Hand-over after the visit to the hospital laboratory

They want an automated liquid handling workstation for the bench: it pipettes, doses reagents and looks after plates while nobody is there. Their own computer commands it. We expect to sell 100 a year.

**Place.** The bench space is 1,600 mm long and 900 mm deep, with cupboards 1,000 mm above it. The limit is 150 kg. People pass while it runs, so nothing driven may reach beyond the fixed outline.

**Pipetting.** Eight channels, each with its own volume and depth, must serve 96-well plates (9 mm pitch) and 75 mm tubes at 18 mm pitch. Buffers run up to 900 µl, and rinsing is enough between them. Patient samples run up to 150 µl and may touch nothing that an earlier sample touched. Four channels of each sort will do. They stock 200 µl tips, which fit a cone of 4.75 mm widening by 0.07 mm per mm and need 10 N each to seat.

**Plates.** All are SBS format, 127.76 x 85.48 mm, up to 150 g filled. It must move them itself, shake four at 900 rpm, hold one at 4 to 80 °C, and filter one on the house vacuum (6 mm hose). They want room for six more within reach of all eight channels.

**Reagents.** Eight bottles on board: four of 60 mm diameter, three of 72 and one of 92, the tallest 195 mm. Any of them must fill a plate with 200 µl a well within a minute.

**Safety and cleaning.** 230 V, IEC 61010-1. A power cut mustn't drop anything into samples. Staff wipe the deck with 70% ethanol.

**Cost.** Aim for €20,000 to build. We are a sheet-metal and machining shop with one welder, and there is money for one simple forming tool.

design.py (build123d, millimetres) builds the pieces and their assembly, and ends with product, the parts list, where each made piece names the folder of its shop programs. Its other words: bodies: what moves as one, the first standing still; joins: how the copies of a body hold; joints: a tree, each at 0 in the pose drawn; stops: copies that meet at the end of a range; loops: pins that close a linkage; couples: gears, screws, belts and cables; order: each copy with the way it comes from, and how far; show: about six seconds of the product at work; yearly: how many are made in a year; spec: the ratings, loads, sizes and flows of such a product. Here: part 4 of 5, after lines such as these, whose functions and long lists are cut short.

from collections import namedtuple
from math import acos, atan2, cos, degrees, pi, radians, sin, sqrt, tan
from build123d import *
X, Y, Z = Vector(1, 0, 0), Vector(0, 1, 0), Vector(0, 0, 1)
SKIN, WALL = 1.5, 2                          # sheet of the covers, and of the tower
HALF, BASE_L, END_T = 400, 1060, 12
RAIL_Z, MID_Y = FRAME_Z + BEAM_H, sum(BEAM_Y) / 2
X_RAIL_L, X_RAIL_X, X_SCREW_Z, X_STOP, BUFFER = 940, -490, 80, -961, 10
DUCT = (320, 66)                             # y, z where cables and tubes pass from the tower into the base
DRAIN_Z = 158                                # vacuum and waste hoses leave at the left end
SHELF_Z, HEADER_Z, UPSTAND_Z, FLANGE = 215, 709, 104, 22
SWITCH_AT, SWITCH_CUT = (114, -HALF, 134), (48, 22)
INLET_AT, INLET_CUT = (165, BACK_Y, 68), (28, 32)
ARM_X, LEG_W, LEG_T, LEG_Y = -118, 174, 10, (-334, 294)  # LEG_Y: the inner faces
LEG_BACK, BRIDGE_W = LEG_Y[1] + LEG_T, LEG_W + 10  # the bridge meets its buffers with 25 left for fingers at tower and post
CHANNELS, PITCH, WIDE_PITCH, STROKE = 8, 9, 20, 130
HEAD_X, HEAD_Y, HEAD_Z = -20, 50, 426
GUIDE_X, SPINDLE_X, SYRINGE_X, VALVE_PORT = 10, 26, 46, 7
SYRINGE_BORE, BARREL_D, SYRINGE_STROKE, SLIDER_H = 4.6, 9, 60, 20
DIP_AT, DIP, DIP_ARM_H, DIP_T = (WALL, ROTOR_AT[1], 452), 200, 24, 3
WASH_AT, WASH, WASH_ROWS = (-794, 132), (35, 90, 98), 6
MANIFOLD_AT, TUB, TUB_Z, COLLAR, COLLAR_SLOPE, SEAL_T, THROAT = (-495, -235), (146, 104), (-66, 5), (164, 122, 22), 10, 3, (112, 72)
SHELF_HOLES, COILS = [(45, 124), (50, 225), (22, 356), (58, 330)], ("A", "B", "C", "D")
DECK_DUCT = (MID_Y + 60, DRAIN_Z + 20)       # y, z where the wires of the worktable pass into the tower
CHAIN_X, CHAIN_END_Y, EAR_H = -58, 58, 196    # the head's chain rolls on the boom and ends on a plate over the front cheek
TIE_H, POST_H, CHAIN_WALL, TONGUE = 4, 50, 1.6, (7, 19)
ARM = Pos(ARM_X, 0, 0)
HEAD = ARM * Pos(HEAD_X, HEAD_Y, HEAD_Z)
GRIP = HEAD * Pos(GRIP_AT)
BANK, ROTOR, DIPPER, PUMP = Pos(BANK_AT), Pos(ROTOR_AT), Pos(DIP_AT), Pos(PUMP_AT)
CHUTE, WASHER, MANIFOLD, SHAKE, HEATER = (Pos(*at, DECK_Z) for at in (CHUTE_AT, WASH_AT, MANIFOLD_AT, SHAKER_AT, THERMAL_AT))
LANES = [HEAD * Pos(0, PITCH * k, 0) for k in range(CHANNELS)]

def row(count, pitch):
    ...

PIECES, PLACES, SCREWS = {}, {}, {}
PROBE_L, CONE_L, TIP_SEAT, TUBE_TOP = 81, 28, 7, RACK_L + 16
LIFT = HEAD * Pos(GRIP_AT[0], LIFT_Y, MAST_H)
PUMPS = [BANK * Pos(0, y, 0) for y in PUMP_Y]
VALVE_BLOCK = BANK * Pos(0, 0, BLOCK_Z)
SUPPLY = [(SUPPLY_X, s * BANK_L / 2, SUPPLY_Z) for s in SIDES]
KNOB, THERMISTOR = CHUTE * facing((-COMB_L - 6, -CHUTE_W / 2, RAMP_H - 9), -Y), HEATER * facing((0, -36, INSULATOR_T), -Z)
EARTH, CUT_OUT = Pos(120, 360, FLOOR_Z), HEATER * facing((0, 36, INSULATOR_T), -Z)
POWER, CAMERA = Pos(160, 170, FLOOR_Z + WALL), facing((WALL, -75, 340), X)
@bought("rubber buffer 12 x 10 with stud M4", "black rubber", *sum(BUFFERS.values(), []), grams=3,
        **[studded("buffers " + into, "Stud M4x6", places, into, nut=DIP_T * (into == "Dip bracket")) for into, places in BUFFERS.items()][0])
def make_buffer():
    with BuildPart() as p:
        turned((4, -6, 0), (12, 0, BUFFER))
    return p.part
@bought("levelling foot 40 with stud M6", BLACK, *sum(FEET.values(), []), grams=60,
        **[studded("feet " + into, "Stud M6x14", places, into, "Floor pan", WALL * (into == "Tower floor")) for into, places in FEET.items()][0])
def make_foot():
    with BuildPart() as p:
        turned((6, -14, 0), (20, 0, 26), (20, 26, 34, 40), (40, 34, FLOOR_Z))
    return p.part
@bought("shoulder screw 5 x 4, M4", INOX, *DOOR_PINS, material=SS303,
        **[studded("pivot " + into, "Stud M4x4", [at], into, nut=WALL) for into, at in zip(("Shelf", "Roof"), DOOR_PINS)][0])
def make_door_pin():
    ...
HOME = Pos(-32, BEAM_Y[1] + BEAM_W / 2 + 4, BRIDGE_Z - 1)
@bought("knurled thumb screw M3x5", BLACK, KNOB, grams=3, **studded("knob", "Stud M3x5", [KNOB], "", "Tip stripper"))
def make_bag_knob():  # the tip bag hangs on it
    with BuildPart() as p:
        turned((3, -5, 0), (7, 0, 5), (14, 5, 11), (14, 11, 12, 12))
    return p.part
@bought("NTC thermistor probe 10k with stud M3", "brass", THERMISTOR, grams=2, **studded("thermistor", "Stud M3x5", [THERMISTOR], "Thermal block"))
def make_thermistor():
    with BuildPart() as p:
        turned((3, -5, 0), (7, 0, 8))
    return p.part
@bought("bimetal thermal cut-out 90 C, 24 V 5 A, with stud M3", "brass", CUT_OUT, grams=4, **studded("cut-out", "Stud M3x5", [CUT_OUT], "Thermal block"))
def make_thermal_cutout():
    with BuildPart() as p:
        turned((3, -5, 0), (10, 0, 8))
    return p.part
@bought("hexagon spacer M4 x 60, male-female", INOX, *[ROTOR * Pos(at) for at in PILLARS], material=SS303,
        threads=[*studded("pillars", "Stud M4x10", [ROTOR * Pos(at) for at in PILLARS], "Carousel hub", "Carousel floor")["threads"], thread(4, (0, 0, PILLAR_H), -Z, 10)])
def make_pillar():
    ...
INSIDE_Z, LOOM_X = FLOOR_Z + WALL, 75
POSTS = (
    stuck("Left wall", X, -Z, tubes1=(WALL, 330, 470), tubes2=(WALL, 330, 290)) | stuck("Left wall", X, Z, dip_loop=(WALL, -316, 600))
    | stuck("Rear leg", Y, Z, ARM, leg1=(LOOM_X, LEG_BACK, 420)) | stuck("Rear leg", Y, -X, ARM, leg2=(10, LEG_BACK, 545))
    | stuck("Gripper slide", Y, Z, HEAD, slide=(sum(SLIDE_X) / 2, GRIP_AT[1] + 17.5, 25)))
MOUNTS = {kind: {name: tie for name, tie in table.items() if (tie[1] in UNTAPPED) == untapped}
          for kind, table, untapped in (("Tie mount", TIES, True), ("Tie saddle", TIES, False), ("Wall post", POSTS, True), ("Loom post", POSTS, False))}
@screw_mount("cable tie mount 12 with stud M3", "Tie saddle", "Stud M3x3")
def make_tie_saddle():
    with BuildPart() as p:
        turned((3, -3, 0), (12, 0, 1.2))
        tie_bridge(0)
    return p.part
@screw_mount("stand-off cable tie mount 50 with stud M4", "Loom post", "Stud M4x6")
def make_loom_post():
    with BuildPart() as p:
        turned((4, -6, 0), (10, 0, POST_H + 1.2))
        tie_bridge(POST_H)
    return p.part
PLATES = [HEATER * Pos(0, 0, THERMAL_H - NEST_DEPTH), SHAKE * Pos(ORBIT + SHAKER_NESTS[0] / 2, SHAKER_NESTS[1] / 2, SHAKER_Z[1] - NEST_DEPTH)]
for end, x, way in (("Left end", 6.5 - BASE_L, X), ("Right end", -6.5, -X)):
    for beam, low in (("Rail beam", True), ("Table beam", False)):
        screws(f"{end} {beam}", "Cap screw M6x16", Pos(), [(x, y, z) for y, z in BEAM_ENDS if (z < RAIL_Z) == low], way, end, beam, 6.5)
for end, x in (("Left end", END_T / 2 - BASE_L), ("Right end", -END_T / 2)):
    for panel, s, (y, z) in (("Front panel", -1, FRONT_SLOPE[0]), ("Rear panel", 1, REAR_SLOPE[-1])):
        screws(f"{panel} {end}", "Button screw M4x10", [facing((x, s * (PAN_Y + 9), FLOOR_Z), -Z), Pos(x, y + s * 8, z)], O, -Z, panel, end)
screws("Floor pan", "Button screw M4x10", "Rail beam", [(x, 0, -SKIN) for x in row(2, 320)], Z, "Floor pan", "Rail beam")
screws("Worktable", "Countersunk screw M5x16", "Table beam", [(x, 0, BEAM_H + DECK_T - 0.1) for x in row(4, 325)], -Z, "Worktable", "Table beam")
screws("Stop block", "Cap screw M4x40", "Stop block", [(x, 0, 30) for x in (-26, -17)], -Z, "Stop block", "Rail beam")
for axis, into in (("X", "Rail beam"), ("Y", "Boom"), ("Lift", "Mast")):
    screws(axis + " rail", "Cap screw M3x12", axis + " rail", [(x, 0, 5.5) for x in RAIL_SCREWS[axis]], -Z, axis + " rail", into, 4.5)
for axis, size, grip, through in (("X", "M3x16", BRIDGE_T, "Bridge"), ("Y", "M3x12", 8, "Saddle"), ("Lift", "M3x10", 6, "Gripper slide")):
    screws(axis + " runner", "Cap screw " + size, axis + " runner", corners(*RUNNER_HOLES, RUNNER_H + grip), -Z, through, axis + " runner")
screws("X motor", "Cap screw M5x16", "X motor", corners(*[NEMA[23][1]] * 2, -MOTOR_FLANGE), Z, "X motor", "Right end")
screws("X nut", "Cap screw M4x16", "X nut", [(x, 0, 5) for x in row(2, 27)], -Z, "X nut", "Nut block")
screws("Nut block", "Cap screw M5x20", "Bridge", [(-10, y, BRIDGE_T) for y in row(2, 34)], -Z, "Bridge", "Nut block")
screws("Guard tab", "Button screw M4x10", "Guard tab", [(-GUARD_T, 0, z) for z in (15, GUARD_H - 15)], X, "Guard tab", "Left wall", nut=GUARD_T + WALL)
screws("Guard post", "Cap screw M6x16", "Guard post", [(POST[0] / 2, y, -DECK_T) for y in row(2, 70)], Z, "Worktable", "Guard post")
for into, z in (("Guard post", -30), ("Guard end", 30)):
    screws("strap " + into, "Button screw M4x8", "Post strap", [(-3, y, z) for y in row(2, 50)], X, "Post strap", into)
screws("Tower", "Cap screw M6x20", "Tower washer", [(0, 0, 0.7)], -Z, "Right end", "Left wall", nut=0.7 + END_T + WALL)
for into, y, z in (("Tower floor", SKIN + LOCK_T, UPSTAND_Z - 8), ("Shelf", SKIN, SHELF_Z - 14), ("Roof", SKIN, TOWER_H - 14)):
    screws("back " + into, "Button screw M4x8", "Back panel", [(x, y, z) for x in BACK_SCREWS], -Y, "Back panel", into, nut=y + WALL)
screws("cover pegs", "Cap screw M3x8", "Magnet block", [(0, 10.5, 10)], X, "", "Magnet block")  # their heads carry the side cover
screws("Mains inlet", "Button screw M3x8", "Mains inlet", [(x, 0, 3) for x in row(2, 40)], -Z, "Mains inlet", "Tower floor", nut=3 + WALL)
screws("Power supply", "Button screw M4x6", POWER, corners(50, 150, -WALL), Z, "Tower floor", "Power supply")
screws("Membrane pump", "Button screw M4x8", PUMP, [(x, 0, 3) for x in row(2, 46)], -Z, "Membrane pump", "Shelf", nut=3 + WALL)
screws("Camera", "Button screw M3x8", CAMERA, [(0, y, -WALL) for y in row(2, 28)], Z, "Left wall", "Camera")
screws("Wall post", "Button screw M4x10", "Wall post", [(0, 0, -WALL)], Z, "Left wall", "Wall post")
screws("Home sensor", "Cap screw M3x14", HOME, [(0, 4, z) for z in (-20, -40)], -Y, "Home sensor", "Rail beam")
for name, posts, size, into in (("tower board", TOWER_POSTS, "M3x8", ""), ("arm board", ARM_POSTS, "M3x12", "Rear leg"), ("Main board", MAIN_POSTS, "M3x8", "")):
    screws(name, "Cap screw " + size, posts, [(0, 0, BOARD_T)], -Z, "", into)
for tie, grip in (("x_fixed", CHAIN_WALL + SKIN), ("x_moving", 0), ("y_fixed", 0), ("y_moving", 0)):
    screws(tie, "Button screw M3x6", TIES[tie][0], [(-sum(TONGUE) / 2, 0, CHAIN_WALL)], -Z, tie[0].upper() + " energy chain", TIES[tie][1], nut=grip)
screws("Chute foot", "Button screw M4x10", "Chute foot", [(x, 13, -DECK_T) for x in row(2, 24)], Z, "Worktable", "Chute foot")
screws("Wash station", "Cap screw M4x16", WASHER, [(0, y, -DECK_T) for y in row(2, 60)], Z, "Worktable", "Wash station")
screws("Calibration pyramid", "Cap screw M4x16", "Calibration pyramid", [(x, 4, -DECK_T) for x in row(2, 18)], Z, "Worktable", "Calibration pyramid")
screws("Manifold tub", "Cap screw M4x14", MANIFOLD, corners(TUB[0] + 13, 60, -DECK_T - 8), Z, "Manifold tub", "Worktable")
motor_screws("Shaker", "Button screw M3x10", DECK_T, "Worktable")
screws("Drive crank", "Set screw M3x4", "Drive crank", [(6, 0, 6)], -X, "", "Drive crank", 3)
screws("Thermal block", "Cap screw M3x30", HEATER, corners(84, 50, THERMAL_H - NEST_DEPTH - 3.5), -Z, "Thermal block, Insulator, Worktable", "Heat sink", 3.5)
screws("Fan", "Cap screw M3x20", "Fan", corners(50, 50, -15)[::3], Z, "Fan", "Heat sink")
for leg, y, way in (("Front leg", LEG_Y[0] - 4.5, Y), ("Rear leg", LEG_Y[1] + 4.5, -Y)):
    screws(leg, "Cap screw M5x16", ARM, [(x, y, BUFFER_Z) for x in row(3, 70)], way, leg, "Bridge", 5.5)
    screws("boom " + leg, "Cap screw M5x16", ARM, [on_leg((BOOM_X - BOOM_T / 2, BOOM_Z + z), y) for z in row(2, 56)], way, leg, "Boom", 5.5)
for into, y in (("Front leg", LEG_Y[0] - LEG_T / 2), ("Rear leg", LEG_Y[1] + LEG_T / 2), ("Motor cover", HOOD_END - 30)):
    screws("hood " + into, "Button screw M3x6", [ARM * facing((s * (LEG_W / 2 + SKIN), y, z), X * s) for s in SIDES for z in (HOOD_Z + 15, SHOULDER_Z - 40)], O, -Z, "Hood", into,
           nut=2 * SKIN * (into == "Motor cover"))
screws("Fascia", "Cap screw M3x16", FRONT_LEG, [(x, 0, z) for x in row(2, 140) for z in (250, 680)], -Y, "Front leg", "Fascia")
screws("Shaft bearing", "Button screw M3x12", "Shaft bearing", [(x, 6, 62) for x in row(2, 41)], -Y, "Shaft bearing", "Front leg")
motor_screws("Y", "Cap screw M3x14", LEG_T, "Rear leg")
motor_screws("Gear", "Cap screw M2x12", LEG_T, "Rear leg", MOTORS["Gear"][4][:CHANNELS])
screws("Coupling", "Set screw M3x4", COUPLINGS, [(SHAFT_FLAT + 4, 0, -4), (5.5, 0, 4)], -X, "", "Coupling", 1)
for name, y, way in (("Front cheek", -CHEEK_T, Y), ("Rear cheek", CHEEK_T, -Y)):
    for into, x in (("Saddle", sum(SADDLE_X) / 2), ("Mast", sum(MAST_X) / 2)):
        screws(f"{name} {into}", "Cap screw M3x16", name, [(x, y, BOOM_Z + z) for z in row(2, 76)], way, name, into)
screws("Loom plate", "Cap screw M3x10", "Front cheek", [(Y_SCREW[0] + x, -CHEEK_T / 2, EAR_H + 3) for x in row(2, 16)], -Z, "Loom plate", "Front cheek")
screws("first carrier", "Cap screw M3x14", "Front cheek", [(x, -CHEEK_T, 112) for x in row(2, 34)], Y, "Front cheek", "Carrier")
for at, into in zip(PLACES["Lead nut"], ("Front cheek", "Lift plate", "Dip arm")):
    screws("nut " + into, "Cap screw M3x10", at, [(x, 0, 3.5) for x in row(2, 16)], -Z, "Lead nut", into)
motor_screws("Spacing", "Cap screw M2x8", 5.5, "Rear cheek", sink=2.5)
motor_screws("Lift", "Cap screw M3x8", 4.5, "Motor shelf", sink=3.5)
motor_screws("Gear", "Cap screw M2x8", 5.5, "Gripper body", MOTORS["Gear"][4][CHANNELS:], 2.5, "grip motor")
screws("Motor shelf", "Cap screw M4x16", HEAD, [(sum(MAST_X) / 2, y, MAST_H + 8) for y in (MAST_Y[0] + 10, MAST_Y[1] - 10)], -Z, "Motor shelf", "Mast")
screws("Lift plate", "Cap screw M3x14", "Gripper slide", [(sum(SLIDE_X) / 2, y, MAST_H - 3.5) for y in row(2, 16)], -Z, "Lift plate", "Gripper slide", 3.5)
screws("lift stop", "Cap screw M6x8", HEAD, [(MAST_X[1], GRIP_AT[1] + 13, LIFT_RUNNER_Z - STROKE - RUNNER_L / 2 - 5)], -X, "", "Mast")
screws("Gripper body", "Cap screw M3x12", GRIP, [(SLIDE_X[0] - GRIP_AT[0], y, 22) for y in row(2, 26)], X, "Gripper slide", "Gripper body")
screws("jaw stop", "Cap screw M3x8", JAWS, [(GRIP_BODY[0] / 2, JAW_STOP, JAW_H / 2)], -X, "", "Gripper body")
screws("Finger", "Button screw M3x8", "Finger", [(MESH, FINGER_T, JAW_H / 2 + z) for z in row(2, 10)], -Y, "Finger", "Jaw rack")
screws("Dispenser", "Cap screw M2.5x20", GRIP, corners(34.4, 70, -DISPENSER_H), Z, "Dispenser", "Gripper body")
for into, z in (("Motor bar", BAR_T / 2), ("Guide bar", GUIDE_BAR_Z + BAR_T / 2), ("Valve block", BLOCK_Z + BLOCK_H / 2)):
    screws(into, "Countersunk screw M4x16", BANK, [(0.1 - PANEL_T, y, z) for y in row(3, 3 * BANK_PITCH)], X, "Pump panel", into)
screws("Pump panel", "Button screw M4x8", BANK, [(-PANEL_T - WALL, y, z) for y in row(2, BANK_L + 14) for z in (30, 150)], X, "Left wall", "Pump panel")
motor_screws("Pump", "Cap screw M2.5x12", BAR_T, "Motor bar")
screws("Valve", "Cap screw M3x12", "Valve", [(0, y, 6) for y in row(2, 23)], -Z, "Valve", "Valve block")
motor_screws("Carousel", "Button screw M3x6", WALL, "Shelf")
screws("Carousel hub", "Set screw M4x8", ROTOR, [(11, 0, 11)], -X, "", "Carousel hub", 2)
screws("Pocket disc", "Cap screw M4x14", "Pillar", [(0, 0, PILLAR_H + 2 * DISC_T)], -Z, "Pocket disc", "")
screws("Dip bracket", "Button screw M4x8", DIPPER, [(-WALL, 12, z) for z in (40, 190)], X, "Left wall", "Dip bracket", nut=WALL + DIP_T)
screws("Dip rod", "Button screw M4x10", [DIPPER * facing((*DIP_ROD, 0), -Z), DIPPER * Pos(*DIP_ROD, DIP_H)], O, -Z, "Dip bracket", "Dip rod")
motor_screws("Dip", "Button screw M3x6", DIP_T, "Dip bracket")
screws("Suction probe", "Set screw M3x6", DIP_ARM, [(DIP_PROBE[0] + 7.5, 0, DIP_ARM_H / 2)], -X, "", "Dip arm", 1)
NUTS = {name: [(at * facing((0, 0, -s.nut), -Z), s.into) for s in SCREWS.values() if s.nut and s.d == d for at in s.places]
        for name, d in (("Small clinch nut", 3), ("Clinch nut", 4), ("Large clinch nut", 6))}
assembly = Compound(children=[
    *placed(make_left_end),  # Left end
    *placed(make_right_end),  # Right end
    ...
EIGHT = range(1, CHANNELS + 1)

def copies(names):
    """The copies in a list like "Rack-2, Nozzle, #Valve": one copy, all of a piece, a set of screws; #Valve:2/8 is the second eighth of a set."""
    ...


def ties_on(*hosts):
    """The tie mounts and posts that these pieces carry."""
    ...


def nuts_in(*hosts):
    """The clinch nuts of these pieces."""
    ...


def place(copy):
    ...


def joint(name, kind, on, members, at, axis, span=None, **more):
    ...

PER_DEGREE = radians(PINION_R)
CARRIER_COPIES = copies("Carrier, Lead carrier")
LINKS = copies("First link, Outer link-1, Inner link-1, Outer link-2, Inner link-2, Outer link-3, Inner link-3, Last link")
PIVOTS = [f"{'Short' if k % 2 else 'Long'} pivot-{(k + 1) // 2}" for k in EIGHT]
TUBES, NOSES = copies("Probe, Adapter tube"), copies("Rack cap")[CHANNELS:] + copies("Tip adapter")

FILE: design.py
for name, on, copy, lift in (("plate", "frame", "Microplate-1", 20), ("manifold top", "frame", "Manifold top, Tub seal, Plate seal", 20),
                             ("manifold lid", "manifold top", "Manifold lid", 20), ("holder", "frame", "Low holder", 20)):
    joint(name, "slide", on, copy, place(copies(copy)[0]).origin, Z, (0, lift), loose=True)  # each comes right off; the range is only its way out of its seat


def joined(how, first, second):
    """Joins copies pair by pair, or each of the first to the one second."""
    first, second = copies(first), copies(second)
    return [[a, b, how] for a, b in zip(first, second * len(first) if len(second) == 1 else second)]


JOINS = [
    *joined("weld", "Tower floor, Shelf, Roof", "Left wall"), *joined("weld", "Tower floor, Shelf, Roof, Skirt, Catch bracket", "Right wall"),
    *joined("weld", "Guard rail", "Guard end"), *joined("weld", "Guard tab", "Guard rail"), *joined("weld", "Chute side, Tip slide, Chute foot-1", "Tip stripper"), *joined("weld", "Chute foot-2", "Chute side"),
    *joined("press", "Earth stud", "Tower floor"), *joined("press", "Standoff", "Left wall"), *joined("press", ", ".join(NUTS), ", ".join(on for table in NUTS.values() for _, on in table)),
    *joined("snap", "Switch body", "Tower floor"), *joined("glue", "Switch seal", "Switch body"), *joined("snap", "Grommet", "Shelf"), *joined("snap", "Hose grommet", "Back panel"),
    *joined("glue", "Magnet", "Catch bracket, Magnet block"), *joined("glue", "Magnet block", "Side cover"),
    *joined("magnet", "Magnet-2, Magnet-3, Magnet-4, Magnet-5", "Right wall"), *joined("glue", "Tub seal, Plate seal", "Manifold top"),
    *joined("glue", "Large outer ring, Outer ring", "Left end, Front leg, Worktable, Worktable, Shaker table, Shaker table, Shaker table"),
    *joined("glue", "Large inner ring, Inner ring", "X screw, Y screw, Idle crank, Drive crank, Idle crank"),
    *joined("press", "Pinion collar, Guide sleeve", "Pinion, Lead carrier"), *joined("press", ", ".join(PIVOTS), "Carrier, Lead carrier"), *joined("press", "Jaw pinion", "Gear shaft-9"),
    *[[f"Knee pin-{k}", LINKS[k - k % 2], "press"] for k in EIGHT[:-1]], *joined("glue", "Board support", "Left wall"), *joined("glue", "Gap pad", "Peltier module"),
    *joined("solder", ", ".join(TUBES), ", ".join(NOSES)),  # silver brazed with a torch, outside the wetted bore
    *joined("glue", "Peltier module", "Heat sink"), *joined("glue", "Hot surface mark", "Worktable"), *joined("glue", "Barrel", "Barrel cap"), *joined("press", "Station pin", "Plate station"),
    *joined("press", "Tip", "Tip adapter"),  # wedged on the cone, and stripped off after each transfer
    *joined("glue", "Tie mount", ", ".join(on for _, on in MOUNTS["Tie mount"].values())), *joined("rests", "Microplate-2", "Shaker table"),
    *joined("rests", "Station pin, High holder, Channelling adapter", "Roof"), *joined("rests", "Small bottle, Large bottle, Medium bottle", "Carousel floor")]


def put(names, *moves):
    """One step; the moves lead from the place outward."""
    way = {"path": [list(m) for m in moves]} if moves[1:] else {"from": list(moves[0].normalized()), "travel": moves[0].length} if moves else {}
    return [{"put": copies(names), **way}]


def each(names, *moves):
    return [step for copy in copies(names) for step in put(copy, *moves)]


def fix(*sets):
    """Steps that drive sets of screws, those of one direction together."""
    steps = []
    for name in sets:
        s, wanted, ways = SCREWS[name.partition(":")[0]], copies("#" + name), {}
        for copy, at in zip(copies("#" + name.partition(":")[0]), s.places):
            if copy in wanted:
                ways.setdefault(tuple(round(v, 3) + 0 for v in Plane(at).z_dir), []).append(copy)
        steps += [{"put": some, "from": list(way), "travel": s.length + s.sink + 2} for way, some in ways.items()]
    return steps


def stick(*hosts):
    """Steps that fit the tie mounts and posts of these pieces. Into the tower they come by its hatch, or from behind under its shelf."""
    ways = {}
    for copy in copies(ties_on(*hosts)):
        (x, y, z), off = place(copy).origin, place(copy).z_dir
        moves = [off * 10] if x < 0 else [off * 70, Y * 2 * HALF] if z < SHELF_Z else [off * 70, Y * (50 if y < 0 else -50), X * 320]
        ways.setdefault(tuple(tuple(round(v) for v in move) for move in moves), []).append(copy)
    return [step for moves, some in ways.items() for step in put(", ".join(some), *map(Vector, moves))]


def group(name, steps, *moves):
    """Builds a unit aside and fits it."""
    return [{"group": name, "steps": steps}] + put("@" + name, *moves)


def clinched(host):
    """Steps that press the clinch nuts into a piece."""
    return put(host) + [step for copy in copies(nuts_in(host)) for step in put(copy, place(copy).z_dir * 5)]


def channel(k):
    return group(f"carrier {k}", put(CARRIER_COPIES[k - 1]) + put("Guide sleeve", -Y * 12) * (k == CHANNELS) + put(f"Rack-{k}", Z * 140) + put(f"Pinion-{k}", -Y * 12) + put(f"Pinion collar-{k}", Y * 10)
                 + group(f"tube {k}", put(NOSES[k - 1]) + put(TUBES[k - 1], Z * 100), -Z * 290) + put(f"Rack cap-{k}", Z * 30), Y * 170)


GRIPPER_STEPS = (
    put("Gripper body") + put("Gear motor-9, Gear shaft-9", Z * 30) + fix("grip motor") + each("Jaw pinion, Jaw rack", -Z * 30) + fix("jaw stop")
    + group("dispenser", put("Dispenser") + put("Nozzle", -Z * 10) + put("Tube fitting-10", Y * 12) + put("Port plug-2", -Y * 12), -Z * 20) + fix("Dispenser")
    + put("Finger-1", Y * 20) + put("Finger-2", -Y * 20) + fix("Finger") + put("Gripper slide", -X * 20) + fix("Gripper body")
    + put("Lift plate", Z * 20) + fix("Lift plate") + put("Lead nut-2", -Z * 20) + fix("nut Lift plate"))
MAST_STEPS = (
    put("Mast") + put("Lift rail, Lift runner", X * 20) + fix("Lift rail", "lift stop") + group("gripper", GRIPPER_STEPS, X * 40) + fix("Lift runner")
    + group("lift drive", put("Motor shelf") + put("Lift motor, Lift screw", Z * 170) + fix("Lift motor"), Z * 170) + fix("Motor shelf"))

HEAD_STEPS = (
    put("Boom") + put("Y rail, Y runner", X * 20) + fix("Y rail") + put("Saddle", X * 20) + fix("Y runner") + put("Front cheek", -Y * 20) + fix("Front cheek Saddle")
    + put("Lead nut-1", Y * 20) + fix("nut Front cheek") + put("Carrier rod", Y * 20) + channel(1) + fix("first carrier") + sum(map(channel, EIGHT[1:]), [])
    + put(", ".join(LINKS[::2]), X * 20) + put(", ".join(LINKS[1::2]), X * 20) + put("Short pivot, Long pivot, Knee pin", X * 20)
    + group("spacing drive", put("Rear cheek") + put("Spacing motor, Spacing screw", Y * 110) + fix("Spacing motor"), Y * 110) + fix("Rear cheek Saddle")
    + group("mast", MAST_STEPS, X * 40) + fix("Front cheek Mast", "Rear cheek Mast")
    + put("Loom plate", Z * 10) + fix("Loom plate") + stick("Boom", "Loom plate", "Rear cheek", "Mast", "Gripper slide") + put("Y energy chain", -X * 30) + fix("y_fixed", "y_moving"))
BANK_STEPS = (
    put("Motor bar") + sum((put(f"Pump motor-{k}, Pump screw-{k}", -Z * 100) for k in EIGHT), []) + fix("Pump motor") + put("Pump rod", Z * 20) + put("Pump slider", Z * 40)
    + put("Guide bar", Z * 20) + put("Plunger", Z * 20) + put("Piston", Z * 10)
    + group("valve block", put("Valve block") + put(", ".join(f"Tube fitting-{k}" for k in EIGHT), X * 12) + put("Tube fitting-9", Y * 12) + put("Port plug-1", -Y * 12)
            + put("Valve", Z * 10) + fix("Valve") + sum((group(f"syringe {k}", put(f"Barrel cap-{k}") + put(f"Barrel-{k}", -Z * 12), -Z * 12) for k in EIGHT), []), Z * 90)
    + put("Pump panel", -X * 20) + fix("Motor bar", "Guide bar", "Valve block"))
DIP_STEPS = (
    clinched("Dip bracket") + put("Buffer-7", Z * 10) + put("Buffer-8", -Z * 10)
    + group("dip arm", put("Dip arm") + put("Lead nut-3", Z * 12) + fix("nut Dip arm") + put("Dip rod", -Z * 40), X * 70) + fix("Dip rod")
    + put("Dip motor, Dip screw", Z * 250) + fix("Dip motor") + put("Suction probe", -Z * 260) + fix("Suction probe"))
SHELL_STEPS = (
    clinched("Left wall") + put("Standoff", -X * 10) + sum((group(name.lower(), clinched(name), X * 20) for name in ("Tower floor", "Shelf", "Roof")), [])
    + group("right wall", put("Right wall") + put("Catch bracket", -X * 20), X * 60) + put("Skirt", X * 20))
TOWER_STEPS = (
    group("tower shell", SHELL_STEPS) + put("Earth stud", -Z * 20) + put("Foot-5, Foot-6", -Z * 20) + put("Grommet", Z * 10)
    + stick("Tower floor", "Shelf", "Left wall", "Right wall", "Roof") + fix("Wall post")
    + put("Carousel motor, Carousel shaft", -Z * 44, Y * 700) + fix("Carousel motor") + put("Power supply", Z * 80, Y * 360) + fix("Power supply")
    + put("Switch body, Switch seal, Switch rocker", -Y * 30) + put("Mains inlet", Y * 30) + fix("Mains inlet") + each("Lock washer-1, Earth nut", Z * 12)
    + put("Drive board-1, Board support", X * 320) + put("Main board", X * 30, -Z * 20, Y * 200) + fix("tower board") + put("#Main board", X * 40, -Z * 20, -Y * 80, X * 300)
    + group("syringe bank", BANK_STEPS, X * 320) + fix("Pump panel") + put("Camera", X * 320) + fix("Camera")
    + group("membrane pump", put("Membrane pump") + put("Tube fitting-11, Suction fitting", Z * 12), Z * 40, X * 200) + fix("Membrane pump")
    + put("Carousel hub", Z * 30, X * 200) + fix("Carousel hub") + put("Carousel floor", Y * 35, X * 320) + put("Pillar", Z * 15) + put("Pocket disc", Y * 35, X * 320) + fix("Pocket disc")
    + each("Medium bottle-1, Small bottle-1, Small bottle-2, Large bottle, Small bottle-3, Small bottle-4, Medium bottle-3", Z * 70, X * 320) + put("Medium bottle-2", Z * 70, -Y * 150)
    + group("suction lift", DIP_STEPS, X * 320) + fix("Dip bracket"))
ORDER = (
    put("Right end") + put("Rail beam", -X * 20) + fix("Right end Rail beam") + put("X rail, X runner", Z * 20) + fix("X rail") + put("Home sensor", Y * 10) + fix("Home sensor")
    + put("Stop block", Z * 10) + fix("Stop block") + put("Buffer-1, Buffer-2", X * 10) + put("Buffer-3, Buffer-4", -X * 10)
    + group("bridge", put("Bridge") + put("Nut block", -Z * 10) + fix("Nut block") + put("X nut", X * 30) + fix("X nut"), Z * 120) + fix("X runner")
    + put("X motor, X screw", X * 1070) + fix("X motor") + group("left end", put("Left end") + put("Large outer ring, Large inner ring", X * 12), -X * 20)
    + fix("Left end Rail beam") + put("Table beam", Z * 60) + fix("Left end Table beam", "Right end Table beam")
    + group("worktable", put("Worktable") + put("Guard post, Wash station, Calibration pyramid", Z * 10) + fix("Guard post", "Wash station", "Calibration pyramid")
            + group("tip chute", put("Tip stripper") + put("Chute side", Y * 10) + put("Chute foot", -Z * 30) + put("Tip slide", -X * 150), Z * 130) + fix("Chute foot") + put("Bag knob", -Y * 10) + put("Knob nut", Y * 10)
            + put("Manifold tub", -Z * 20) + fix("Manifold tub") + put("Hose barb-1", -X * 12) + put("Hose barb-2", -Z * 20)
            + put("Shaker motor, Shaker shaft", -Z * 20) + fix("Shaker motor") + put("Outer ring-2, Inner ring-2", Z * 10) + put("Outer ring-3, Inner ring-3", Z * 10)
            + put("Round sensor-2", Z * 40) + put("Sensor nut-2", -Z * 30) + put("Drive crank, Idle crank", Z * 12) + fix("Drive crank")
            + group("shaker table", put("Shaker table") + sum((put(f"Outer ring-{k}, Inner ring-{k}", -Z * 20) for k in (4, 5, 6)), []), Z * 30)
            + put("Heat sink", -Z * 10) + each("Peltier module, Gap pad, Insulator", Z * 20) + group("thermal block", put("Thermal block") + put("Thermistor, Thermal cutout", -Z * 20), Z * 30)
            + fix("Thermal block") + put("Fan", -Z * 10) + fix("Fan") + put("Hot surface mark", Z * 10) + stick("Worktable"), Z * 100) + fix("Worktable")
    + group("front leg", put("Front leg") + put("Outer ring-1, Inner ring-1", Y * 10) + put("Shaft bearing, Buffer-5", Y * 10) + fix("Shaft bearing"), -Y * 80) + fix("Front leg")
    + put("Rear leg", Y * 120) + fix("Rear leg") + put("Buffer-6", -Y * 10) + group("head", HEAD_STEPS, Z * 450) + fix("boom Front leg", "boom Rear leg")
    + put("Y motor, Y screw", Y * 660) + fix("Y motor")
    + sum((group(f"z drive {k}", put(f"Gear motor-{k}, Gear shaft-{k}") + each(f"Coupling-{k}, Drive shaft-{k}", -Y * 12) + fix(f"Coupling:{k}/8"), Y * 660)
           + fix(f"Gear motor:{k}/8") for k in EIGHT), [])
    + put("Board spacer", Y * 10) + put("Drive board-2", Y * 60) + fix("arm board") + put("Fascia", -Y * 60) + fix("Fascia")
    + group("tower", TOWER_STEPS, X * 80) + put("Tower washer", -X * 100, -Z * 200) + put("#Tower", -X * 100, -Z * 200)
    + group("floor pan", clinched("Floor pan"), -Z * 10) + fix("Floor pan") + stick("Floor pan", "Rear leg") + put("X energy chain", Y * 30) + fix("x_fixed", "x_moving")
    + put("Foot-1, Foot-2, Foot-3, Foot-4", -Z * 20)
    + put("Front panel", -Y * 70) + fix("Front panel Left end", "Front panel Right end")
    + put("Rear panel", Y * 90) + fix("Rear panel Left end", "Rear panel Right end")
    + group("hood", put("Hood") + group("motor cover", clinched("Motor cover"), Y * 100) + fix("hood Motor cover"), Z * 580) + fix("hood Front leg", "hood Rear leg")
    + put("Back panel", Y * 10) + put("Hose grommet, Lock washer-2, Lock washer-3", Y * 10) + fix("back Tower floor", "back Shelf", "back Roof") + put("Door washer, Magnet-1, Round sensor-1", -Y * 40)
    + put("Sensor nut-1", Y * 30, -X * 40, -Y * 80) + put("Door", -Y * 30)
    + put("Door pin-1", Z * 215, X * 100, Y * 80, X * 200) + put("Door pin-2", -Z * 12, X * 100, Y * 80, X * 200)
    + group("side cover", put("Side cover") + put("Magnet block", -X * 30) + put("Magnet-2, Magnet-3, Magnet-4, Magnet-5", -X * 10) + fix("cover pegs"), X * 100)
    + group("guard", put("Guard end") + put("Guard rail", Z * 90) + put("Guard tab", Z * 90), -X * 5, Z * 300) + fix("Guard tab") + put("Post strap", -X * 10) + fix("strap Guard post", "strap Guard end")
    + group("manifold top", put("Manifold top") + put("Tub seal", -Z * 10) + put("Plate seal", Z * 10), Z * 30) + put("Manifold lid", Z * 20) + put("Microplate", Z * 20, -X * 160) + put("Tip", -Z * 12)
    + group("plate station", put("Plate station") + put("Station pin", -Z * 10), Z * 20) + put("Low holder, High holder, Channelling adapter", Z * 20))


# ---------------------------------------------------------------- wires, tubes and hoses

FREE_LENGTHS = {  # of each harness's runs, in their order
    "Drain": [305], "Pump 1": [115], "Pump 2": [95], "Pump 3": [85], "Pump 4": [75], "Pump 5": [75], "Pump 6": [85], "Pump 7": [95], "Pump 8": [115], "Supply": [320],
    "System liquid": [95], "Valve 1": [280], "Valve 2": [245], "Valve 3": [215], "Valve 4": [185], "Valve 5": [155], "Valve 6": [125], "Valve 7": [95], "Valve 8": [70],
    "Z 1": [100], "Z 2": [105], "Z 3": [125], "Z 4": [125], "Z 5": [160], "Z 6": [150], "Z 7": [190], "Z 8": [180], "Arm": [415, 375, 340, 310, 280, 250, 230, 215, 225,
    435, 190, 400, 355, 588, 101, 125, 90, 170, 160, 155, 155, 175, 75, 85, 90, 408, 235, 236, 225, 220, 220, 220, 220, 220, 68, 115, 100, 130, 225, 85, 105, 160, 80],
    "Front": [95, 85, 80, 155, 105, 150, 150, 105, 130, 90, 215, 200, 130, 145, 130, 165, 75, 170], "Main": [90, 85, 85, 90, 120, 165, 165, 165, 210, 150, 215, 70, 100,
    90, 175, 230, 70, 230], "Mains": [125, 260, 165, 170, 135, 95, 110], "Suction": [250, 145, 210, 95, 160, 260], "Tower motors": [50, 50, 50, 65, 225, 110, 165, 160,
    130, 80], "Vacuum": [245, 255], "Y": [150, 275]}
BREAKOUTS = {"plugs": (*SHELF_HOLES[0], SHELF_Z + 8), "head wires": (ARM_X + LOOM_X, LEG_BACK + 48, 335)}
COIL_COLOURS, HARNESSES = ("black", "green", "red", "blue"), []


def spot(frame, *at):
    return list((frame * Pos(*at)).position)


def end(on, at, out, by="lead", **more):
    return {"on": copies(on)[0], "by": by, "at": list(at), "out": list(out), **more}


def fitting(copy, length):
    """A hose on the tip of a piece."""
    return end(copy, place(copy).from_local_coords((0, 0, length)), place(copy).z_dir, "fitting")


def plug(board, number):
    return {"board": board, "ref": f"J{number}", "keyed": "a label on each plug"}


def wires(a, b, nets, colours, size, amps):
    return [[net, f"{a}.{pin}", f"{b}.{pin}", f"{size} {colour}", amps] for pin, (net, colour) in enumerate(zip(nets, colours), 1)]


def coils(number, motor_end, amps, size="AWG26"):
    return wires(f"J{number}", motor_end, [f"M{number}{coil}" for coil in COILS], COIL_COLOURS, size, amps)


def hose(a, b, kind="FEP hose", d=2.5):
    return {"kind": kind, "d": d, "from": a, "to": b}


def harness(name, ends_, runs, wires_=(), cables=(), after="Front panel-1", across=4, **thicker):
    """A run names its ends, ties, posts and breakouts, with points between them. across: the bundle's size at its ties."""
    holds, laid, lengths = {}, [], iter(FREE_LENGTHS.get(name, []))
    for run in runs:
        run, via = run if isinstance(run, dict) else {"via": run} | ({"cover": "ties"} if wires_[2:] and not cables else {}), []
        for stop in run["via"]:
            via += [stop, next(lengths, 0)] if isinstance(stop, str) and stop != run["via"][-1] else [stop if isinstance(stop, str) else list(stop)]
        for stop in (stop for stop in via if isinstance(stop, str) and stop not in ends_):
            if stop in BREAKOUTS:
                holds[stop] = {"at": list(BREAKOUTS[stop]), "along": list(Z)}
            else:
                mount = next(f"{kind}-{list(table).index(stop) + 1}" for kind, table in MOUNTS.items() if stop in table)
                height = POST_H * (stop in POSTS) + TIE_H + thicker.get(stop, across) / 2
                holds[stop] = {"tie": mount, "at": list(place(mount).offset(height).origin), "along": list(place(mount).x_dir)}
        laid.append(run | {"via": via})
    HARNESSES.append({"name": name, "after": after, "ends": ends_, "holds": holds, "runs": laid, "wires": list(wires_), "cables": list(cables)})


TOWER_BOARD, ARM_BOARD, CONTROL, PAIR = "Drive board-1", "Drive board-2", "Main board-1", ("red", "black")
BUS_NETS, BUS_COLOURS, SENSOR_COLOURS = ("+24V", "GND", "BUS_A", "BUS_B"), ("red", "black", "white", "yellow"), ("brown", "blue", "black")

harness("Mains", {"inlet": end("Mains inlet", Vector(INLET_AT) - Y * 22, -Y, "spade 4.8", row=list(X), pitch=9),
                  "switch": end("Switch body", Vector(SWITCH_AT) + Y * 22, Y, "spade 4.8", row=list(X), pitch=10),
                  "supply": end("Power supply", spot(POWER, -25, 107.5, 15), Y, "ferrule", row=list(X), pitch=9),
                  "earth": end("Earth stud", spot(EARTH, 0, 0, WALL), -Y, "ring M4", row=list(Z))},
        [["inlet", "mains1", "mains2", "mains3", "mains4", "switch"], ["earth", "mains1"], ["mains1", (108, 325, 58), "supply"]],
        [[net, a, b, "0.75 mm2 600 V " + colour, 1.6] for net, a, b, colour in (
            ("L", "inlet.1", "switch.1", "brown"), ("N", "inlet.3", "switch.3", "blue"), ("L_ON", "switch.2", "supply.1", "brown"), ("N_ON", "switch.4", "supply.2", "blue"),
            ("PE", "inlet.2", "earth.1", "green-yellow"), ("PE", "earth.1", "supply.3", "green-yellow"))], after="Mains inlet-1", across=5.5)
harness("Supply", {"supply": end("Power supply", spot(POWER, 25, 107.5, 15), Y, "ferrule", row=list(X), pitch=9), "J13": plug(TOWER_BOARD, 13)},
        [["supply", spot(POWER, 20, 135, 50), (*SHELF_HOLES[1], SHELF_Z - 20), (*SHELF_HOLES[1], SHELF_Z + 10), "J13"]], wires("supply", "J13", BUS_NETS, PAIR, "AWG16", 9))
for k in EIGHT:
    harness(f"Pump {k}", {"motor": end(f"Pump motor-{k}", spot(PUMPS[k - 1], SPINDLE_X + 14, 0, -26), X), f"J{k}": plug(TOWER_BOARD, k)}, [["motor", f"J{k}"]], coils(k, "motor", 0.6))
    harness(f"Valve {k}", {"valve": end(f"Valve-{k}", place(f"Valve-{k}").origin + Z * 42, Z), "plug": plug(CONTROL, k)}, [["valve", "plug"]],
            wires("plug", "valve", ("+24V", f"VALVE{k}"), PAIR, "AWG24", 0.1))
    socket = (5 - (k + 1) // 2) if k % 2 else 4 + k // 2
    harness(f"Z {k}", {"motor": end(f"Gear motor-{k}", place(f"Gear motor-{k}").origin + Vector(10 * (-1) ** (k - 1), 42, 0), X * (-1) ** (k - 1)), f"J{socket}": plug(ARM_BOARD, socket)},
            [["motor", f"J{socket}"]], coils(socket, "motor", 0.4))
harness("Y", {"motor": end("Y motor", place("Y motor-1").origin + Vector(21, 25, 0), X), "J12": plug(ARM_BOARD, 12)},
        [["motor", spot(ARM, 30, 320, 575), "y_wires", spot(ARM, 30, 372, 410), spot(ARM, 10, 360, 320), "J12"]], coils(12, "motor", 1, "AWG24"))
harness("Tower motors", {"x": end("X motor", (48, MID_Y + 28.5, X_SCREW_Z), Y), "carousel": end("Carousel motor", spot(ROTOR, 0, 21, -55), Y),
                         "shaker": end("Shaker motor", place("Shaker motor-1").origin + Vector(21, 0, -34), X)} | {f"J{n}": plug(TOWER_BOARD, n) for n in (10, 11, 12)},
        [*[[f"J{n}", "plugs"] for n in (10, 11, 12)], ["plugs", (45, 115, 200), "motors", "rotor", "carousel"], ["motors", (50, 45, 150), "x"],
         ["motors", (20, 38, 180), (-6, DECK_DUCT[0] - 5, DECK_DUCT[1]), "shaker1", "shaker2", "shaker"]],
        coils(10, "x", 1, "AWG24") + coils(11, "carousel", 1, "AWG24") + coils(12, "shaker", 1, "AWG24"), motors=6)
harness("Main", {"fan": end("Fan", spot(HEATER, 30, -20, -44), X), "ntc": end("Thermistor", spot(THERMISTOR, 0, 0, 8), -Z), "peltier": end("Peltier module", spot(HEATER, 12, -20, -4), -Y),
                 "cutout": end("Thermal cutout", spot(CUT_OUT, 0, 0, 8), -Z), "bus": plug(TOWER_BOARD, 14), "home": end("Home sensor", spot(HOME, 0, 0, -44), -Z),
                 "index": end("Round sensor-2", place("Round sensor-2").origin - Z * 30, -Z)} | {f"J{n}": plug(CONTROL, n) for n in (12, 13, 14, 15, 18)},
        [*[[f"J{n}", "rear1"] for n in (12, 13, 14, 15, 18)],
         ["rear1", "rear2", "rear3", (*SHELF_HOLES[2], SHELF_Z), "under1", "under2", (14, 55, 185), (-6, DECK_DUCT[0] + 5, DECK_DUCT[1]), "thermal1", "thermal2", "fan"],
         ["thermal2", spot(HEATER, 15, -42, -24), "ntc"], ["thermal2", spot(HEATER, 20, -36, -16), "peltier"], ["thermal2", spot(HEATER, 60, 38, -24), "cutout"],
         ["rear3", (25, 320, 262), (40, 240, 280), "bus"], ["thermal2", "index"], ["under1", (22, 292, 90), (-6, DUCT[0] - 11, DUCT[1]), "home"]],
        wires("J12", "fan", ("+24V", "FAN"), PAIR, "AWG26", 0.1) + wires("J13", "ntc", ("NTC", "GND"), ("white", "black"), "AWG26", 0.01)
        + [[*link, "AWG22 red", 2.5] for link in (("TEC1", "J14.1", "cutout.1"), ("TEC_SAFE", "cutout.2", "peltier.1"))] + [["TEC2", "J14.2", "peltier.2", "AWG22 black", 2.5]]
        + [[net, f"J18.{first + pin}", f"{sensor}.{pin}", "AWG26 " + colour, 0.02] for sensor, first in (("home", 0), ("index", 3))
           for pin, (net, colour) in enumerate(zip(("+24V", "GND", sensor.upper()), SENSOR_COLOURS), 1)]
        + wires("bus", "J15", ("FUSED1>+24V", *BUS_NETS[1:]), BUS_COLOURS, "AWG20", 3.5), across=6)
harness("Front", {"dip": end("Dip motor", place("Dip motor-1").origin + Vector(0, 21, 28), Y), "pump": end("Membrane pump", spot(PUMP, 0, -65, 24), -Y),
                  "camera": end("Camera", spot(CAMERA, 13, 0, 20), Y), "door": end("Round sensor-1", place("Round sensor-1").origin + Y * 30, Y),
                  "J9": plug(TOWER_BOARD, 9)} | {f"P{n}": plug(CONTROL, n) for n in (9, 10, 11)},
        [*[[f"P{n}", "front1"] for n in (9, 10, 11)], ["front1", "front2", "front3", "front4", "front5", "front6", "shelf", "pump"], ["front2", "roof1", "roof2", "jamb1", "jamb", "door"],
         ["dip", "front3"], ["front5", "camera"], ["front6", "J9"]],
        coils(9, "dip", 1, "AWG24") + wires("P9", "pump", ("+24V", "PUMP"), PAIR, "AWG24", 0.5) + wires("P10", "camera", ("+5V", "GND", "CAM_RX", "CAM_TX"), BUS_COLOURS, "AWG26", 0.2)
        + wires("P11", "door", ("+24V", "GND", "DOOR"), SENSOR_COLOURS, "AWG26", 0.02))
harness("Suction", {"probe": fitting("Suction probe-1", DIP_ARM_H + 8), "pump": fitting("Suction fitting-1", 15)},
        [["probe", (52, -272, 750), "dip_loop", "suction1", "suction2", "suction3", "suction4", (100, -30, 310), "pump"]], cables=[hose("probe", "pump", "silicone hose", 4.5)], across=4.5)
for name, nipple, length, to, way, kind, d, after in (  # these go on to a bottle, a vacuum pump and a waste can, which stand apart
        ("System liquid", "Tube fitting-9", 12, spot(VALVE_BLOCK, Vector(SUPPLY[1]) + Y * 103), Y, "FEP hose", 2.5, "Hose grommet-1"),
        ("Vacuum", "Hose barb-1", 19, (-BASE_L - 2, MANIFOLD_AT[1], DRAIN_Z), -X, "PVC hose", 9, "@worktable"),
        ("Drain", "Hose barb-2", 19, (-BASE_L - 2, WASH_AT[1], DRAIN_Z), -X, "silicone hose", 8, "@worktable")):
    harness(name, {"in": fitting(nipple, length), "out": {"by": "open", "at": list(to), "out": list(-way)}}, [["in", *["vacuum"] * (name == "Vacuum"), "out"]],
            cables=[hose("in", "out", kind, d)], after=after, across=d)
harness("Arm", {"bus": plug(TOWER_BOARD, 15), "pump": fitting("Tube fitting-11", 12), "dispenser": fitting("Tube fitting-10", 12),
                "spacing": end("Spacing motor", place("Spacing motor-1").origin + Vector(0, 4, 10), Z), "lift": end("Lift motor", spot(LIFT, 0, 21, 36), Y),
                "grip": end("Gear motor-9", spot(GRIP, 0, 10, 40), Y)} | {f"J{n}": plug(ARM_BOARD, n) for n in (9, 10, 11, 14)}
        | {f"valve{k}": fitting(f"Tube fitting-{k}", 12) for k in EIGHT} | {f"channel{k}": fitting(TUBES[k - 1], TUBE_TOP) for k in EIGHT},
        [*[[f"valve{k}", spot(PUMPS[k - 1], 120, 20, 170), "tubes1"] for k in EIGHT], ["bus", (60, 260, 340), "tubes2"], ["pump", (110, 200, 380), "tubes2"],
         {"via": ["tubes1", "tubes2", (*SHELF_HOLES[3], SHELF_Z), (45, 324, 90), (-6, *DUCT), "floor", "x_fixed"], "cover": "spiral"},
         {"via": ["x_fixed", "x_moving"], "chain": True},
         {"via": ["x_moving", "leg", "head wires", "leg1", "leg2", spot(ARM, HEAD_X + CHAIN_X + 12, 345, 542), "boom", "boom2", "y_fixed"], "cover": "spiral"},
         ["leg", spot(ARM, 20, 365, 262), "J14"], *[[f"J{n}", "head wires"] for n in (9, 10, 11)],
         {"via": ["y_fixed", "y_moving"], "chain": True},
         *[["y_moving", spot(HEAD, CHAIN_X + 2 * k, 84 + 4 * k, 250), spot(LANES[k - 1], -15, 15, TUBE_TOP + 35), f"channel{k}"] for k in EIGHT],
         ["y_moving", "plate", spot(HEAD, -15, 150, 180), "cheek", "mast1", spot(HEAD, 44, 108, -5), "mast2", spot(HEAD, 54, 98, 120), "slide", "dispenser"],
         ["plate", "spacing"], ["cheek", "lift"], ["slide", "grip"]],
        coils(9, "spacing", 0.5, "AWG26 flex") + coils(10, "lift", 1, "AWG26 flex") + coils(11, "grip", 0.4, "AWG26 flex"),
        [*[hose(f"valve{k}", f"channel{k}") for k in EIGHT], hose("pump", "dispenser"),
         {"kind": "4x0.5 chain cable", "d": 5.7, "from": "bus", "to": "J14",
          "cores": [[net, str(pin), str(pin), colour, 2.5 if pin < 3 else 0.05] for pin, (net, colour) in enumerate(zip(("FUSED2>FUSED1", *BUS_NETS[1:]), BUS_COLOURS), 1)]}],
        **dict.fromkeys(("tubes2", "floor", "x_fixed", "x_moving", "leg"), 12), **dict.fromkeys(("tubes1", "leg1", "leg2", "boom", "y_fixed", "y_moving"), 10))


# ---------------------------------------------------------------- at work

def over(x, y):
    """Motor angles that bring the first channel over a place."""
    return {"arm motor": (x - ARM_X - HEAD_X) * 360 / 24, "head motor": (y - HEAD_Y) * 360 / 8}


def channels(height):
    return {f"z{k} motor": (height + PROBE_L - HEAD_Z) / PER_DEGREE for k in EIGHT}


def draw(microlitres):
    return {f"syringe {k} motor": 360 * microlitres / (pi * SYRINGE_BORE ** 2 / 4) for k in EIGHT}


SOURCE, TARGET = (spot(at, row(12, PITCH)[0], row(8, PITCH)[0], 7) for at in PLATES)
SHOW = [{"move": move, "seconds": seconds} for move, seconds in (
    (over(*SOURCE[:2]), 1.5), (channels(SOURCE[2]) | draw(200), 1.2), (channels(HEAD_Z - PROBE_L), 0.8), (over(*TARGET[:2]), 1.3), (channels(TARGET[2]) | draw(0), 1.2))]


def lifted(act, joint_, grip, at, newtons):
    return {"act": act, "joint": joint_, "from": 0, "to": 20, "grip": grip, "at": at, "by": [], "curve": [[0, newtons], [20, newtons]], "source": "worked"}
